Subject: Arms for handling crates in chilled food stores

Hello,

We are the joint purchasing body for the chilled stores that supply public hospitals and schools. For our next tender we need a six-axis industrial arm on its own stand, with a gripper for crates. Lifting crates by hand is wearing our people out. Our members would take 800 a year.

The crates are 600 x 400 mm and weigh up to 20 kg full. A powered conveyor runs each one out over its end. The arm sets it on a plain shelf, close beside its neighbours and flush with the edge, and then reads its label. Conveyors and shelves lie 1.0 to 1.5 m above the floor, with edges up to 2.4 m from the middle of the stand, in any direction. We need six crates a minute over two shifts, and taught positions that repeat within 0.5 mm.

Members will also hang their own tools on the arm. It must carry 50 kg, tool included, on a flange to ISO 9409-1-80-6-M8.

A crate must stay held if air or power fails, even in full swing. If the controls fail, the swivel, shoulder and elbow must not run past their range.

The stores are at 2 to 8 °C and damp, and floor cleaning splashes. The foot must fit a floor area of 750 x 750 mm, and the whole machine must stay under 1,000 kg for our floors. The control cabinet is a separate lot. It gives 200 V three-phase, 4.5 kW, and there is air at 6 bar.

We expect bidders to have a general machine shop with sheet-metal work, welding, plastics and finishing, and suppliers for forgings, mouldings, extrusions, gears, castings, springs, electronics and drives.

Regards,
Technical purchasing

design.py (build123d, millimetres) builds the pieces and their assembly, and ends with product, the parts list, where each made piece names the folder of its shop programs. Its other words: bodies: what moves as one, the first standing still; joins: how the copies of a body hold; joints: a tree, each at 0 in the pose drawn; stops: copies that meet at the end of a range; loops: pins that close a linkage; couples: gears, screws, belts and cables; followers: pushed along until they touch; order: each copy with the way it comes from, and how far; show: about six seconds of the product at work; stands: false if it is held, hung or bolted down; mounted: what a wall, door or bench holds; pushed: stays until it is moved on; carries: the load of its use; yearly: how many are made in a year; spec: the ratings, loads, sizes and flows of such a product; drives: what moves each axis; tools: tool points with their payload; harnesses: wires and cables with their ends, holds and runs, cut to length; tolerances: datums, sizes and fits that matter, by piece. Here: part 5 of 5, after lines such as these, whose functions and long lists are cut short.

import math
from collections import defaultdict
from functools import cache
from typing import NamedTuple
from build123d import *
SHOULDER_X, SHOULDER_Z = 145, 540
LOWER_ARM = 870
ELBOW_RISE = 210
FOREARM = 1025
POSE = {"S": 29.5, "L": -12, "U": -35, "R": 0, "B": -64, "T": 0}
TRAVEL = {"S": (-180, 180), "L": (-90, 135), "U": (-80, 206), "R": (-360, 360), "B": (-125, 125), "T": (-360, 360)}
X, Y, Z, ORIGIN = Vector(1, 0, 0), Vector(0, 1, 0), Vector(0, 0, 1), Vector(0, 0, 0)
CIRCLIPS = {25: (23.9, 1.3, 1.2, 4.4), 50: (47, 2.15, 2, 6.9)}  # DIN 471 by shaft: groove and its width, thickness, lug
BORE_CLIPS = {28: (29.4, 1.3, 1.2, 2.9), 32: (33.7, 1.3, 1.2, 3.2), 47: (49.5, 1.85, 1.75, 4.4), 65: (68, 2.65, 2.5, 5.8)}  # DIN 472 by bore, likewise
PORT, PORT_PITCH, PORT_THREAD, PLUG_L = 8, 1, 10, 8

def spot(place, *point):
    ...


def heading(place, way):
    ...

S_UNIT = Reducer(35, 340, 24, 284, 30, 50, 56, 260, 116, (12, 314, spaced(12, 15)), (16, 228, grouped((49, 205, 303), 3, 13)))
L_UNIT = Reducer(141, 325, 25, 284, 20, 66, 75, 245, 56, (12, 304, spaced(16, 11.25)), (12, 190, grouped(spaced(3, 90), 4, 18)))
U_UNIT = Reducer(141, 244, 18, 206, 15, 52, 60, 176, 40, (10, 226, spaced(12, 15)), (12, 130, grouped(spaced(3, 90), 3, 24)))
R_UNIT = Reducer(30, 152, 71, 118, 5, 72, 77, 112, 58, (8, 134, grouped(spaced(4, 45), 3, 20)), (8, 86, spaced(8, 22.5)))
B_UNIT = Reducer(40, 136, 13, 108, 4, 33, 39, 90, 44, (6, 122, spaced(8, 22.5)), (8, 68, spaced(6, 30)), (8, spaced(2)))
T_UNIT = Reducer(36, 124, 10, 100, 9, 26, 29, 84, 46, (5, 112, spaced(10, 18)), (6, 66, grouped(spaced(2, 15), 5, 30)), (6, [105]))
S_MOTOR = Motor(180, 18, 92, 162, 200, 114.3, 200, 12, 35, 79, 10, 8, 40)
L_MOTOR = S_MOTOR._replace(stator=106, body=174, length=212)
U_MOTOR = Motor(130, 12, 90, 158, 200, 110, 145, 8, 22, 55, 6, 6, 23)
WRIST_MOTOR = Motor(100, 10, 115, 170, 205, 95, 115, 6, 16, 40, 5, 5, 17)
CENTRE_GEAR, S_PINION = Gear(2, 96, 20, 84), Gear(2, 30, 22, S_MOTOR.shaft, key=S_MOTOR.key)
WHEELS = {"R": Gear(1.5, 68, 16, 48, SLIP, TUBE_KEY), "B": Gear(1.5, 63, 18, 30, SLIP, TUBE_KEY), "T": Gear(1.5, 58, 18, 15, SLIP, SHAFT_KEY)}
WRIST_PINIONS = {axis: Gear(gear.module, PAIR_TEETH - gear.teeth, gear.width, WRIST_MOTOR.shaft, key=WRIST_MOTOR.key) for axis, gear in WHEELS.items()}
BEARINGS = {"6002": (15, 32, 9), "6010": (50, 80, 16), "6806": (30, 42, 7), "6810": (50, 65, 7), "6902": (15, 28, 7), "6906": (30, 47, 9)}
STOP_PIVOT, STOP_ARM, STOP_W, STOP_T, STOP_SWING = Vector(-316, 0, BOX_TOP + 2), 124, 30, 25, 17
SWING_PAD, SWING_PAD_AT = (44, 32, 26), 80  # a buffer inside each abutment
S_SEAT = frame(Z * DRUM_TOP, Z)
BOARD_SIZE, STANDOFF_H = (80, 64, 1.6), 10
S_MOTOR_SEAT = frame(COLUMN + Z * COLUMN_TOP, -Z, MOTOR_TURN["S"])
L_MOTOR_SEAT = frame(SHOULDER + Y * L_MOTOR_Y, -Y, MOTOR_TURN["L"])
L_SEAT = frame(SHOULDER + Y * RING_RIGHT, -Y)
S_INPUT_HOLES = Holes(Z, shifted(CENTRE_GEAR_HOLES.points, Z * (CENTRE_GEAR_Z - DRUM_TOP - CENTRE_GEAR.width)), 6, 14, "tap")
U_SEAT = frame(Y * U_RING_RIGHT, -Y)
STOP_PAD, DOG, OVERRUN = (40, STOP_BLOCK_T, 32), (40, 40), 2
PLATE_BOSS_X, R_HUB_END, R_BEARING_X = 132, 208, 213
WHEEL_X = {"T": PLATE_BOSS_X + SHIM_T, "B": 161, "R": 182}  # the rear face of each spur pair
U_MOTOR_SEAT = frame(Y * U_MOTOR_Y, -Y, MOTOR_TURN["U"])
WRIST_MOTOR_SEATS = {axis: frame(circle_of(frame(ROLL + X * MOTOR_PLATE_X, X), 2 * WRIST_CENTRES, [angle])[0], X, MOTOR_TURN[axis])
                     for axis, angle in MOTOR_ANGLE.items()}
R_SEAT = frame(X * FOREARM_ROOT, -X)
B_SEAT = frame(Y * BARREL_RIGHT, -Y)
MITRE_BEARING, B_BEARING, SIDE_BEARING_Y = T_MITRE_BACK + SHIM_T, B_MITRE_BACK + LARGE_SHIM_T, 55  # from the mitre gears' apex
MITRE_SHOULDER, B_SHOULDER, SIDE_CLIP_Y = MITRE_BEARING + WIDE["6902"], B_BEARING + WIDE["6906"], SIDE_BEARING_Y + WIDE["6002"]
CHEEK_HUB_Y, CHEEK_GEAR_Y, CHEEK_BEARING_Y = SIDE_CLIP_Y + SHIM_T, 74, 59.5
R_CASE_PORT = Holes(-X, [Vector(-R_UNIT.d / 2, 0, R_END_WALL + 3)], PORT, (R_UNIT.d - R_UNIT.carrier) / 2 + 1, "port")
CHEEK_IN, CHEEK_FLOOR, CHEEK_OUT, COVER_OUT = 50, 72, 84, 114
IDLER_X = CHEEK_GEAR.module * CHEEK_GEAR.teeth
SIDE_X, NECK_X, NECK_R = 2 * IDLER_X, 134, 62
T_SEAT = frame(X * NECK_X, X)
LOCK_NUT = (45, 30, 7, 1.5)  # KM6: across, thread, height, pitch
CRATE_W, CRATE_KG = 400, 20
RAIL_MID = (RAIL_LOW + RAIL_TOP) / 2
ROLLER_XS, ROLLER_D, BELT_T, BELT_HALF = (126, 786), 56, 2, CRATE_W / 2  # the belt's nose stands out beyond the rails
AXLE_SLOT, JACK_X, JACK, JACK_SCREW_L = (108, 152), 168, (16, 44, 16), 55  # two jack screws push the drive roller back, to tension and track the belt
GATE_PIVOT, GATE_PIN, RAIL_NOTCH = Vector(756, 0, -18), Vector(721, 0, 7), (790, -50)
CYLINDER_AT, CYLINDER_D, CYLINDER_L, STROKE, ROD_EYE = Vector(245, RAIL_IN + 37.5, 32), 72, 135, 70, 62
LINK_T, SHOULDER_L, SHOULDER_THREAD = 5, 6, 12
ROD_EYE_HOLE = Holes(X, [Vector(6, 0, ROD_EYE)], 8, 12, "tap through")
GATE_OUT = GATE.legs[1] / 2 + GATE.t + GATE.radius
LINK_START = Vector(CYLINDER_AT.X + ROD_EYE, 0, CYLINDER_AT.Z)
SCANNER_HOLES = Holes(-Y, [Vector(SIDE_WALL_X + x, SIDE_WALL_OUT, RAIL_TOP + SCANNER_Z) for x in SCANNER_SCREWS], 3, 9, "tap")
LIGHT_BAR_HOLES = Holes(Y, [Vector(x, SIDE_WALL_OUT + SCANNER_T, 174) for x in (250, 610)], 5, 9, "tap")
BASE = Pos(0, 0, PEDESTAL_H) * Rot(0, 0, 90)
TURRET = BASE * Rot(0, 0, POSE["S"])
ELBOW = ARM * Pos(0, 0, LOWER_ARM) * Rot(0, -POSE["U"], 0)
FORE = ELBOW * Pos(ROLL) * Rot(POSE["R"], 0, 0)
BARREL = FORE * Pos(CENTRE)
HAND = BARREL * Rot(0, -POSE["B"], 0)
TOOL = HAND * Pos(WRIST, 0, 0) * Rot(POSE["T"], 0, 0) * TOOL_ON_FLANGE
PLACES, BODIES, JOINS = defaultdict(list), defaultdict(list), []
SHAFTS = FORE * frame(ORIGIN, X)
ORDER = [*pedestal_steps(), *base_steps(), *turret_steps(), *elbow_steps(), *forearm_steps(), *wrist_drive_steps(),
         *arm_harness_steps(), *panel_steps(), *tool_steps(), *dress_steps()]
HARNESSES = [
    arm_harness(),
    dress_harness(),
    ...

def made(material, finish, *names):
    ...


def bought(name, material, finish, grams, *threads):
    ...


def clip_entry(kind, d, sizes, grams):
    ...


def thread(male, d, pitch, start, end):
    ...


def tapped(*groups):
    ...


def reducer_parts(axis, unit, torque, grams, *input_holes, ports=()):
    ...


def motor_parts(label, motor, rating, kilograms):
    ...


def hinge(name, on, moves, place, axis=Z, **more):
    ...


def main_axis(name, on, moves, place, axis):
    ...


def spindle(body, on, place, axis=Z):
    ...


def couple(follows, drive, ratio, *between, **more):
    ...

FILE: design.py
def move(seconds, station, back=0, rod=0, belt=0, roll=0):
    """Brings the level carrier to a station, or so far back from it."""
    swivel, reach, height, twist = station
    x, z, forearm = reach - back - SHOULDER_X, height - SHOULDER_Z, math.hypot(FOREARM, ELBOW_RISE)
    span = math.hypot(x, z)
    lean = math.atan2(x, z) - math.acos((LOWER_ARM ** 2 + span ** 2 - forearm ** 2) / (2 * LOWER_ARM * span))
    dip = math.atan2(LOWER_ARM * math.cos(lean) - z, x - LOWER_ARM * math.sin(lean)) + math.atan2(ELBOW_RISE, FOREARM)
    angles = {"S": swivel, "L": math.degrees(lean), "U": math.degrees(lean - dip), "R": roll, "B": math.degrees(dip) - 90, "T": twist}
    return {"move": {**{axis: round(angle - POSE[axis], 1) for axis, angle in angles.items()}, "left rod": rod, "belt": belt}, "seconds": seconds}


ORANGE, BLACK, GREY = "#f26a12 paint", "#17181c paint", "#596168 paint"
CONVEYOR, SHELF = (-30, 1260, 750, 25), (45, 1400, 1060, 0)  # swivel, reach and height of the wrist's centre, twist
BELT_RUN, STAND_OFF, PUSH_SHORT = 1200, 150, 8  # the gate swings only where the carrier stands off; shut, it lies 8 before the belt's nose
WRIST_STAGE = {axis: gear.teeth / WRIST_PINIONS[axis].teeth for axis, gear in WHEELS.items()}
OTHER_BEARINGS = {size: bought("{} ball bearing {}, {} x {} x {}".format(kind, size, *BEARINGS[size]), "bearing steel", "ground steel", grams)
                  for size, kind, grams in (("6010", "open", 130), ("6806", "sealed", 13), ("6810", "sealed C3", 26), ("6906", "sealed C3", 24))}
CYLINDER_NAME = f"round air cylinder 50 x {STROKE}, 1180 N at 6 bar, with a spring-applied end lock of 1340 N, magnetic piston, push-in fittings and rod eye"
ROLLER_NAME = "motor roller 56 x 420, 24 V 40 W, geared, with its reversing IO-Link driver (class B), a guide groove and flats on its axle"
NEEDLE_NAME = "drawn cup needle bearing HK1612, 16 x 22 x 12"
IDLE_ROLLER_NAME = "conveyor roller 56 x 420 on ball bearings, with a guide groove"

product = {
    "name": "Six-axis 50 kg arm with a belt carrier for crates",
    "yearly": 800,
    "pieces": {
        **made("mild steel S235", BLACK, "Pedestal foot", "Pedestal side", "Pedestal end", "Pedestal top", "Cable tray", "Cable guard", "Clamp stand"),
        **made("structural steel S355", BLACK, "Cable guide", "Elbow bracket"),
        **made("mild steel S235", GREY, "Connector plate", "Blanking plate"),
        **made("mild steel S235", "blackened steel", "Skirt block"),
        **made("mild steel S235", "zinc steel", "Valve shelf", "Jack block"),
        **made("alloy steel 42CrMo4", "zinc steel", "Swing stop", "Stop pivot"),
        **made("structural steel S355", "blackened steel", "L stop block", "U stop block"),
        **made("cast iron", ORANGE, "Base"),
        **made("ductile iron", ORANGE, "Turret", "Lower arm"),
        **made("aluminium A356", ORANGE, "Elbow housing", "Motor plate", "Forearm", "Wrist body", "Round cheek", "Gear cover"),
        **made("steel C45", "zinc steel", "Tool flange", "Centring ring"),
        **made("steel C45", "bright steel", "Cable tube"),
        **made("alloy steel 42CrMo4", "bright steel", "R tube", "B tube", "T shaft", "Side shaft", "Idler pin"),
        **made("case-hardening steel 16MnCr5", "bright steel", "Centre gear", "S pinion", "R pinion", "B pinion", "T pinion",
               "R wheel", "B wheel", "T wheel", "Cheek gear", "Idler gear"),
        **made("aluminium 6061-T6", "#202226 anodised", "Adapter", "Gusset", "Cross beam"),
        **made("aluminium 6061-T6", "anodised aluminium", "Rail", "Cross bar"),
        **made("aluminium 5052-H32", "anodised aluminium", "Slider bed", "Side wall", "Cylinder foot", "Gate"),
        **made("aluminium 5052-H32", "#202226 anodised", "Back wall"),
        **made("stainless steel 304", "stainless steel", "Gate link", "Zero plate"),
        **made("FR4", "green", "Battery board"),
        **reducer_parts("S", S_UNIT, 1960, (12000, 30000, 4500), S_INPUT_HOLES),
        **reducer_parts("L", L_UNIT, 3140, (13000, 30000, 1500)),
        **reducer_parts("U", U_UNIT, 1250, (5500, 11500, 600)),
        **reducer_parts("R", R_UNIT, 400, (3800, 4000, 800), ports=[R_CASE_PORT]),
        **reducer_parts("B", B_UNIT, 260, (1200, 1500, 450)),
        **reducer_parts("T", T_UNIT, 170, (900, 1100, 340)),
        **motor_parts("S", S_MOTOR, "3.7 kW 21 N m 23 A, 1700 rpm rated and 3400 top", 22),
        **motor_parts("L", L_MOTOR, "4.5 kW 27 N m 36 A, 1600 rpm rated and 4200 top", 26),
        **motor_parts("U", U_MOTOR, "2 kW 11 N m 15 A, 1750 rpm rated and 4200 top", 12),
        **motor_parts("Wrist", WRIST_MOTOR, "1 kW 3.2 N m 4.6 A, 3000 rpm rated and 4500 top", 5.5),
        **{f"Bearing {size} {part}": OTHER_BEARINGS.get(size, {"bought": "BEARING " + size}) for size in BEARINGS for part in ("outer", "inner")},
        **{name: {"bought": "ISO4762 " + name.split()[1]} for name in PLACES if name.startswith("Screw")},
        **{"Screw " + size: {"bought": "ISO4762 " + size, "finish": finish} for finish, sizes in (
            ("blackened steel", "M20x55 M10x25"), ("zinc steel", "M3x6 M3x8 M4x6 M4x8 M5x10 M6x12 M6x20 M8x16 M8x25 M12x35"), (ORANGE, "M12x45 M16x90")) for size in sizes.split()},
        "Washer M20": {"bought": "ISO7089 M20", "finish": "blackened steel"},
        "Earth washer": bought("serrated lock washer DIN 6798 A 4.3", "spring steel", "zinc steel", 0.15),
        "Stud washer": bought("serrated lock washer DIN 6798 A 6.4", "spring steel", "zinc steel", 0.35),
        "Edge bush": bought("rounded cable protection bush for a tube of 64 bore", "PA6", "black plastic", 20),
        "Bed screw": {"bought": "ISO10642 M4x12"},
        "Scanner screw": {"bought": "ISO10642 M3x10"},
        "Swing pad": bought("buffer block {} x {} x {}, polyurethane 95 Shore A".format(*SWING_PAD), "rubber", "black rubber", 43),
        "Stop pad": bought("buffer block {} x {} x {}, polyurethane 95 Shore A".format(*STOP_PAD), "rubber", "black rubber", 38),
        "L stop dowel": bought("hardened dowel pin 12 m6 x 70, steel, ISO 8734", "hardened steel", "ground steel", 62),
        "U stop dowel": bought("hardened dowel pin 10 m6 x 60, steel, ISO 8734", "hardened steel", "ground steel", 37),
        "Root washer": bought("hardened washer ISO 7089 M8, 300 HV", "hardened steel", "blackened steel", 1.8),
        "Axle set screw": {"bought": "ISO4026 M6x12"},
        "Needle cup": bought(NEEDLE_NAME, "case-hardened sheet steel", "bright steel", 6.6),
        "Needle cage": bought(NEEDLE_NAME, "bearing steel 100Cr6 needles in a steel cage", "bright steel", 5.4),
        "Access cap": bought("sealing end cap 16 x 4, NBR on steel", "steel", "black rubber", 2),
        "B tube seal": bought("rotary shaft seal 32 x 42 x 7, type A, nbr", "rubber", "black rubber", 7),
        "T shaft seal": bought("rotary shaft seal 17 x 23 x 3, type G, nbr", "rubber", "black rubber", 1.3),
        "Gate switch": bought("magnetic cylinder switch 24 V, PNP, with M8 socket and barrel clip", "PA6", "black plastic", 20),
        "Dowel": {"bought": "ISO2338 6x20"},
        "Dowel 8": bought("hardened dowel pin 8 m6 x 24, steel, ISO 8734", "hardened steel", "ground steel", 9.4),
        "Dowel 12": bought("hardened dowel pin 12 m6 x 40, steel, ISO 8734", "hardened steel", "ground steel", 35),
        "Circlip 25": clip_entry("shaft circlip DIN 471", 25, CIRCLIPS, 1.8),
        "Circlip 50": clip_entry("shaft circlip DIN 471", 50, CIRCLIPS, 10),
        "Bore circlip": clip_entry("bore circlip DIN 472", 28, BORE_CLIPS, 1.8),
        **{f"Bore circlip {d}": clip_entry("bore circlip DIN 472", d, BORE_CLIPS, grams) for d, grams in ((32, 2.2), (47, 7.5), (65, 18))},
        "Shim": bought("ground spacer ring 15 x 19 x 2, steel", "steel", "bright steel", 1.6),
        "Large shim": bought("ground spacer ring 30 x 35 x 3, steel", "steel", "bright steel", 5.9),
        "End washer": bought("hardened shaft end washer 5.5 x 20 x 2", "hardened steel", "blackened steel", 4.6),
        "Lock nut": bought("self-locking slotted nut KM6, M30 x 1.5", "steel", "bright steel", 45, thread(False, LOCK_NUT[1], LOCK_NUT[3], 0, LOCK_NUT[2])),
        "Seal sleeve": bought("hardened and ground inner ring LR 45 x 50 x 20.5", "bearing steel", "ground steel", 59),
        "Cheek seal": bought("rotary shaft seal 50 x 62 x 7, type A, nbr", "rubber", "black rubber", 12),
        "Port plug": bought("taper screw plug DIN906 M8x1, steel, hexagon socket 4", "mild steel S235", "zinc steel", 2.4, thread(True, PORT, PORT_PITCH, 0, -PLUG_L)),
        "O-ring 70": {"bought": "ORING 70x3"},
        "O-ring 284": {"bought": "ORING 279x3"},
        "O-ring 206": {"bought": "ORING 201x3"},
        "Key": bought("parallel key DIN6885 A 5 x 5 x 16, steel C45", "steel C45", "bright steel", 2.9),
        "Tube key": bought("low parallel key DIN 6885-3 A 8 x 5 x 16, steel C45", "steel C45", "bright steel", 4.5),
        "Large mitre gear": bought("ground mitre gear, module 2.5, 28 teeth, bored to order", "hardened steel", "bright steel", 330),
        "Small mitre gear": bought("ground mitre gear, module 2, 20 teeth", "hardened steel", "bright steel", 75),
        "Tube seal": bought("rotary shaft seal 70 x 90 x 10, type A, nbr", "rubber", "black rubber", 30),
        "Sealing cap": bought("sealing end cap 52 x 8, NBR on steel", "steel", "black rubber", 20),
        "Grease plug": bought("screw plug M10 with sealing collar, hexagon socket 5", "mild steel S235", ORANGE, 7, thread(True, 10, 1.5, 0, -8)),
        "Shoulder screw": bought("shoulder screw 10 x 6, M8", "alloy steel", "bright steel", 17, thread(True, 8, 1.25, 0, -SHOULDER_THREAD)),
        "Standoff": bought("hexagon standoff M3 x 10", "brass", "brass", 2, thread(False, 3, 0.5, 0, STANDOFF_H)),
        "Main connector": bought("heavy-duty modular connector, 500 V, 4 contacts of 70 A, 8 of 40 A, 59 of 10 A and a frame earth for 16 mm2, housing with hood", "aluminium", "aluminium", 1100),
        "User connector": bought("round flange connector, 8 contacts, with plug", "aluminium", "black plastic", 180),
        "Large plug": bought("elbow power plug M40, 6 contacts, 630 V 70 A", "aluminium", BLACK, 220, thread(False, 40, 1.5, 0, -8.8)),
        "Medium plug": bought("elbow power plug M23, 6 contacts, 630 V 28 A", "aluminium", BLACK, 90, thread(False, 23, 1, 0, -5)),
        "Small plug": bought("elbow power plug M17, 6 contacts, 630 V 14 A", "aluminium", BLACK, 35, thread(False, 17, 1, 0, -3.7)),
        "Air union": bought("push-in bulkhead union for 10 mm hose, M16 x 1", "brass", "brass", 45, thread(True, 16, 1, 0, -14)),
        "Air union nut": bought("panel nut M16 x 1", "brass", "brass", 6, thread(False, 16, 1, 0, 5)),
        "Data connector": bought("M12 bulkhead connector, D code, with both plugs", "brass", "nickel", 70, thread(True, 16, 1, 0, -14)),
        "Data connector nut": bought("panel nut M16 x 1", "brass", "brass", 6, thread(False, 16, 1, 0, 5)),
        "Tool connector": bought("M23 bulkhead connector, 8 contacts, with both plugs", "zinc", "black plastic", 260, thread(True, 25, 1.5, 0, -14)),
        "Tool connector nut": bought("panel nut M25 x 1.5", "brass", "nickel", 14, thread(False, 25, 1.5, 0, 8)),
        "Large clamp": bought("rubber-lined block clamp for a 31 mm bundle", "PP", "black plastic", 50),
        "Medium clamp": bought("rubber-lined block clamp for a 24 mm bundle", "PP", "black plastic", 40),
        "Small clamp": bought("rubber-lined block clamp for a 19 mm bundle", "PP", "black plastic", 25),
        "Drive roller": bought(ROLLER_NAME, "steel", "zinc steel", 900),
        "Drive roller axle": bought(ROLLER_NAME, "steel", "zinc steel", 1500),
        "Jack screw": {"bought": f"ISO4017 M6x{JACK_SCREW_L}", "finish": "zinc steel"},
        "Nut M6": {"bought": "ISO4032 M6"},
        "Nut M8": {"bought": "ISO4032 M8"},
        "Nose roller": bought(IDLE_ROLLER_NAME, "steel", "zinc steel", 700),
        "Nose roller axle": bought(IDLE_ROLLER_NAME, "steel", "zinc steel", 600),
        # Its fabric slides on the bed at a friction of 0.25: 50 N under a full crate, against the roller's 80 N.
        "Belt": bought("endless PU food belt 400 x 1492 with a low-friction fabric underside and a K6 guide", "rubber", "#1c5fb4 rubber", 1350),
        "Cylinder barrel": bought(CYLINDER_NAME, "aluminium", "#b4b8b4 paint", 650, thread(True, 24, 1.5, 0, 20)),
        "Cylinder rod": bought(CYLINDER_NAME, "stainless steel", "chrome", 260, *tapped(ROD_EYE_HOLE)),
        "Cylinder nut": bought("cylinder nose nut M24 x 1.5", "steel", "zinc steel", 30, thread(False, 24, 1.5, 0, 9)),
        "Scanner": bought("code scanner 24 V 10 W, IO-Link (class B)", "aluminium", "#2a2c30 paint", 1900, *tapped(SCANNER_HOLES, LIGHT_BAR_HOLES)),
        "Light bar": bought("plug-on diffuser bar of the scanner", "PC", "#1090f0 plastic", 100),
        "Valve": bought("pneumatic solenoid valve 5/2, spring return, 24 V DC 3 W, with non-return valve, regulator, pressure switch, exhaust throttles and twin push-in outlets", "aluminium", "aluminium", 340),
        "Junction box": bought("fieldbus I/O box, 24 V 8 A, with two M12 IO-Link ports (class B) and two M8 ports", "PA6", "#2f6b4a plastic", 160),
    },
    # These are screwed up first, then drilled and reamed in line for their dowels
    "tolerances": {"together": [["L stop block", "Turret"], ["U stop block", "Elbow housing"], ["Rail", "Cross beam"]]},
    "bodies": BODIES,
    "joins": JOINS,
    "joints": [
        # The ranges are the bare arm's, as the controller keeps them. On this pedestal and with this carrier it must also
        # keep the links apart. S, L and U have padded hard stops just beyond their ranges.
        main_axis("S", "base", "turret", TURRET * S_SEAT, Z),
        main_axis("L", "turret", "lower arm", TURRET * L_SEAT, -Z),
        main_axis("U", "lower arm", "elbow", ELBOW * U_SEAT, Z),
        main_axis("R", "elbow", "forearm", FORE * R_SEAT, -Z),
        main_axis("B", "forearm", "wrist", BARREL * B_SEAT, Z),
        main_axis("T", "wrist", "tool", HAND * T_SEAT, Z),
        hinge("swing stop", "base", "swing stop", BASE * Pos(STOP_PIVOT), range=[-STOP_SWING, STOP_SWING]),
        spindle("S input", "turret", TURRET * S_SEAT),
        spindle("S rotor", "turret", TURRET * S_MOTOR_SEAT, -Z),
        spindle("L rotor", "turret", TURRET * L_MOTOR_SEAT, -Z),
        spindle("U rotor", "elbow", ELBOW * U_MOTOR_SEAT),
        *[spindle(axis + " rotor", "elbow", ELBOW * seat) for axis, seat in WRIST_MOTOR_SEATS.items()],
        spindle("R input", "elbow", SHAFTS * Pos(0, 0, R_BEARING_X)),
        spindle("B input", "forearm", BARREL * B_SEAT),
        spindle("B shaft", "forearm", SHAFTS * Pos(0, 0, FOREARM - B_BEARING)),
        spindle("T input", "wrist", HAND * T_SEAT),
        spindle("side shaft", "wrist", HAND * Pos(SIDE_X, CHEEK_IN, 0), Y),
        spindle("idler", "wrist", HAND * Pos(IDLER_X, CHEEK_GEAR_Y, 0), Y),
        spindle("cross shaft", "forearm", BARREL * Pos(0, CHEEK_IN, 0), Y),
        spindle("cross gear", "wrist", BARREL * Pos(0, CHEEK_GEAR_Y + 7, 0), Y),
        spindle("T shaft", "forearm", SHAFTS * Pos(0, 0, FOREARM - MITRE_SHOULDER)),
        *[spindle(axis + " wheel", "elbow", SHAFTS * Pos(0, 0, WHEEL_X[axis] + 8)) for axis in "BT"],
        hinge("belt", "tool", "drive roller", TOOL * Pos(ROLLER_XS[0], 0, RAIL_MID), Y),
        spindle("nose roller", "tool", TOOL * Pos(ROLLER_XS[1], 0, RAIL_MID), Y),
        *[{**hinge(name + " rod", "tool", name + " rod", TOOL * Pos(CYLINDER_AT.X, side * CYLINDER_AT.Y, CYLINDER_AT.Z), X), "type": "slide", "range": [0, STROKE]}
          for name, side in (("left", 1), ("right", -1))],
        *[spindle(name + " link", name + " rod", TOOL * Pos(LINK_START + Y * (side * GATE_OUT)), Y) for name, side in (("left", 1), ("right", -1))],
        spindle("gate", "tool", TOOL * Pos(GATE_PIVOT), Y),
    ],
    "stops": [{"joint": "swing stop", "at": side * STOP_SWING, "between": ["Swing stop-1", f"Swing pad-{k}"]} for k, side in enumerate((-1, 1), 1)] + [
        {"joint": axis, "at": TRAVEL[axis][k] + side * OVERRUN - POSE[axis], "between": ["Lower arm-1", f"Stop pad-{first + k}"]}
        for axis, first in (("L", 1), ("U", 3)) for k, side in enumerate((-1, 1))],
    "followers": [{"joint": "swing stop", "between": ["Swing stop-1", "Turret-1"], "pushed": True}],
    "loops": [{"between": [name + " link", "gate"], "at": spot(TOOL, GATE_PIN + Y * (side * GATE_OUT)), "axis": heading(TOOL, Y)}
              for name, side in (("left", 1), ("right", -1))] + [
        {"between": ["B wheel", "B shaft"], "at": spot(SHAFTS, 15, 0, WHEEL_X["B"] + 8), "axis": heading(SHAFTS, Z)},
        {"between": ["T wheel", "T shaft"], "at": spot(SHAFTS, 7.5, 0, WHEEL_X["T"] + 8), "axis": heading(SHAFTS, Z)},
        {"between": ["cross gear", "cross shaft"], "at": spot(PLACES["Cheek gear"][0], 7.5, 0, 7), "axis": heading(BARREL, Y)}],
    "couples": [
        couple("S input", "S", S_UNIT.ratio, "S reducer input-1", "S reducer carrier-1", unit=True),
        couple("S rotor", "S input", -CENTRE_GEAR.teeth / S_PINION.teeth, "S pinion-1", "Centre gear-1"),
        couple("L rotor", "L", L_UNIT.ratio, "L reducer input-1", "L reducer carrier-1", unit=True),
        couple("U rotor", "U", -U_UNIT.ratio, "U reducer input-1", "U reducer carrier-1", unit=True),
        couple("R input", "R", -R_UNIT.ratio, "R reducer input-1", "R reducer case-1", unit=True),
        couple("R rotor", "R input", -WRIST_STAGE["R"], "R pinion-1", "R wheel-1"),
        couple("B input", "B", B_UNIT.ratio, "B reducer input-1", "B reducer carrier-1", unit=True),
        couple("B shaft", "B input", 1, "Large mitre gear-1", "Large mitre gear-2"),
        couple("B rotor", "B wheel", -WRIST_STAGE["B"], "B pinion-1", "B wheel-1"),
        couple("T input", "T", T_UNIT.ratio, "T reducer input-1", "T reducer carrier-1", unit=True),
        couple("side shaft", "T input", -1, "Small mitre gear-3", "Small mitre gear-4"),
        couple("idler", "side shaft", -1, "Idler gear-1", "Cheek gear-2"),
        couple("cross gear", "idler", -1, "Cheek gear-1", "Idler gear-1"),
        couple("T shaft", "cross shaft", 1, "Small mitre gear-1", "Small mitre gear-2"),
        couple("T rotor", "T wheel", -WRIST_STAGE["T"], "T pinion-1", "T wheel-1"),
        {"follows": "nose roller", "drive": "belt", "between": ["Nose roller-1", "Drive roller-1"], "belt": "Belt-1"},
    ],
    "drives": [
        {"joint": "S", "by": ["S motor-1", "S motor rotor-1"], "rated": 1900, "peak": 4900, "speed": 180, "brake": True},
        {"joint": "L", "by": ["L motor-1", "L motor rotor-1"], "rated": 3100, "peak": 7800, "speed": 178, "brake": True},
        {"joint": "U", "by": ["U motor-1", "U motor rotor-1"], "rated": 1250, "peak": 3100, "speed": 178, "brake": True},
        {"joint": "R", "by": ["Wrist motor-1", "Wrist motor rotor-1"], "rated": 260, "peak": 650, "speed": 250, "brake": True},
        {"joint": "B", "by": ["Wrist motor-2", "Wrist motor rotor-2"], "rated": 245, "peak": 610, "speed": 250, "brake": True, "with": "R"},
        {"joint": "T", "by": ["Wrist motor-3", "Wrist motor rotor-3"], "rated": 165, "peak": 410, "speed": 360, "brake": True, "with": "B"},  # and with R
        {"joint": "belt", "by": ["Drive roller axle-1", "Drive roller-1"], "rated": 2.4, "peak": 6, "speed": 800},
        {"joint": "left rod", "by": ["Cylinder barrel-1", "Cylinder rod-1"], "rated": 270, "peak": 350, "speed": 200},
    ],
    "tools": [{"on": "Tool flange-1", "at": TOOL.position, "payload_kg": 50}],
    "harnesses": HARNESSES,
    "order": ORDER,
    "show": [
        move(0.9, CONVEYOR, STAND_OFF, STROKE),
        move(0.3, CONVEYOR, 0, STROKE),
        move(1.5, CONVEYOR, 0, STROKE, -BELT_RUN),  # the conveyor feeds a crate over the open gate, and the belt takes it in
        move(0.3, CONVEYOR, STAND_OFF, STROKE, -BELT_RUN),
        move(0.4, CONVEYOR, STAND_OFF, 0, -BELT_RUN),
        move(0.9, SHELF, STAND_OFF, 0, -BELT_RUN),
        move(0.4, SHELF, STAND_OFF, STROKE, -BELT_RUN),
        move(0.3, SHELF, 0, STROKE, -BELT_RUN),
        move(1.5, SHELF, 0, STROKE),  # the belt runs it onto the shelf
        move(0.3, SHELF, STAND_OFF, STROKE),
        move(0.4, SHELF, STAND_OFF),
        move(0.3, SHELF, PUSH_SHORT),  # the shut gate pushes its tail home
        move(0.3, SHELF, STAND_OFF),
        move(0.5, SHELF, 2 * STAND_OFF, roll=40),  # the empty carrier turns its scanner to the crate's label
        {"move": {**dict.fromkeys(POSE, 0), "left rod": 0, "belt": 0}, "seconds": 0.7},
    ],
    "carries": [{"on": ["Slider bed-1", "Slider bed-2"], "newtons": 10 * CRATE_KG}],
    "stands": False,
    "mounted": ["Pedestal foot-1"],
    "spec": {"grams": 872000, "volts": 200, "watts": 4500, "mates": [["Tool flange-1", "PCD 80"]]},
}
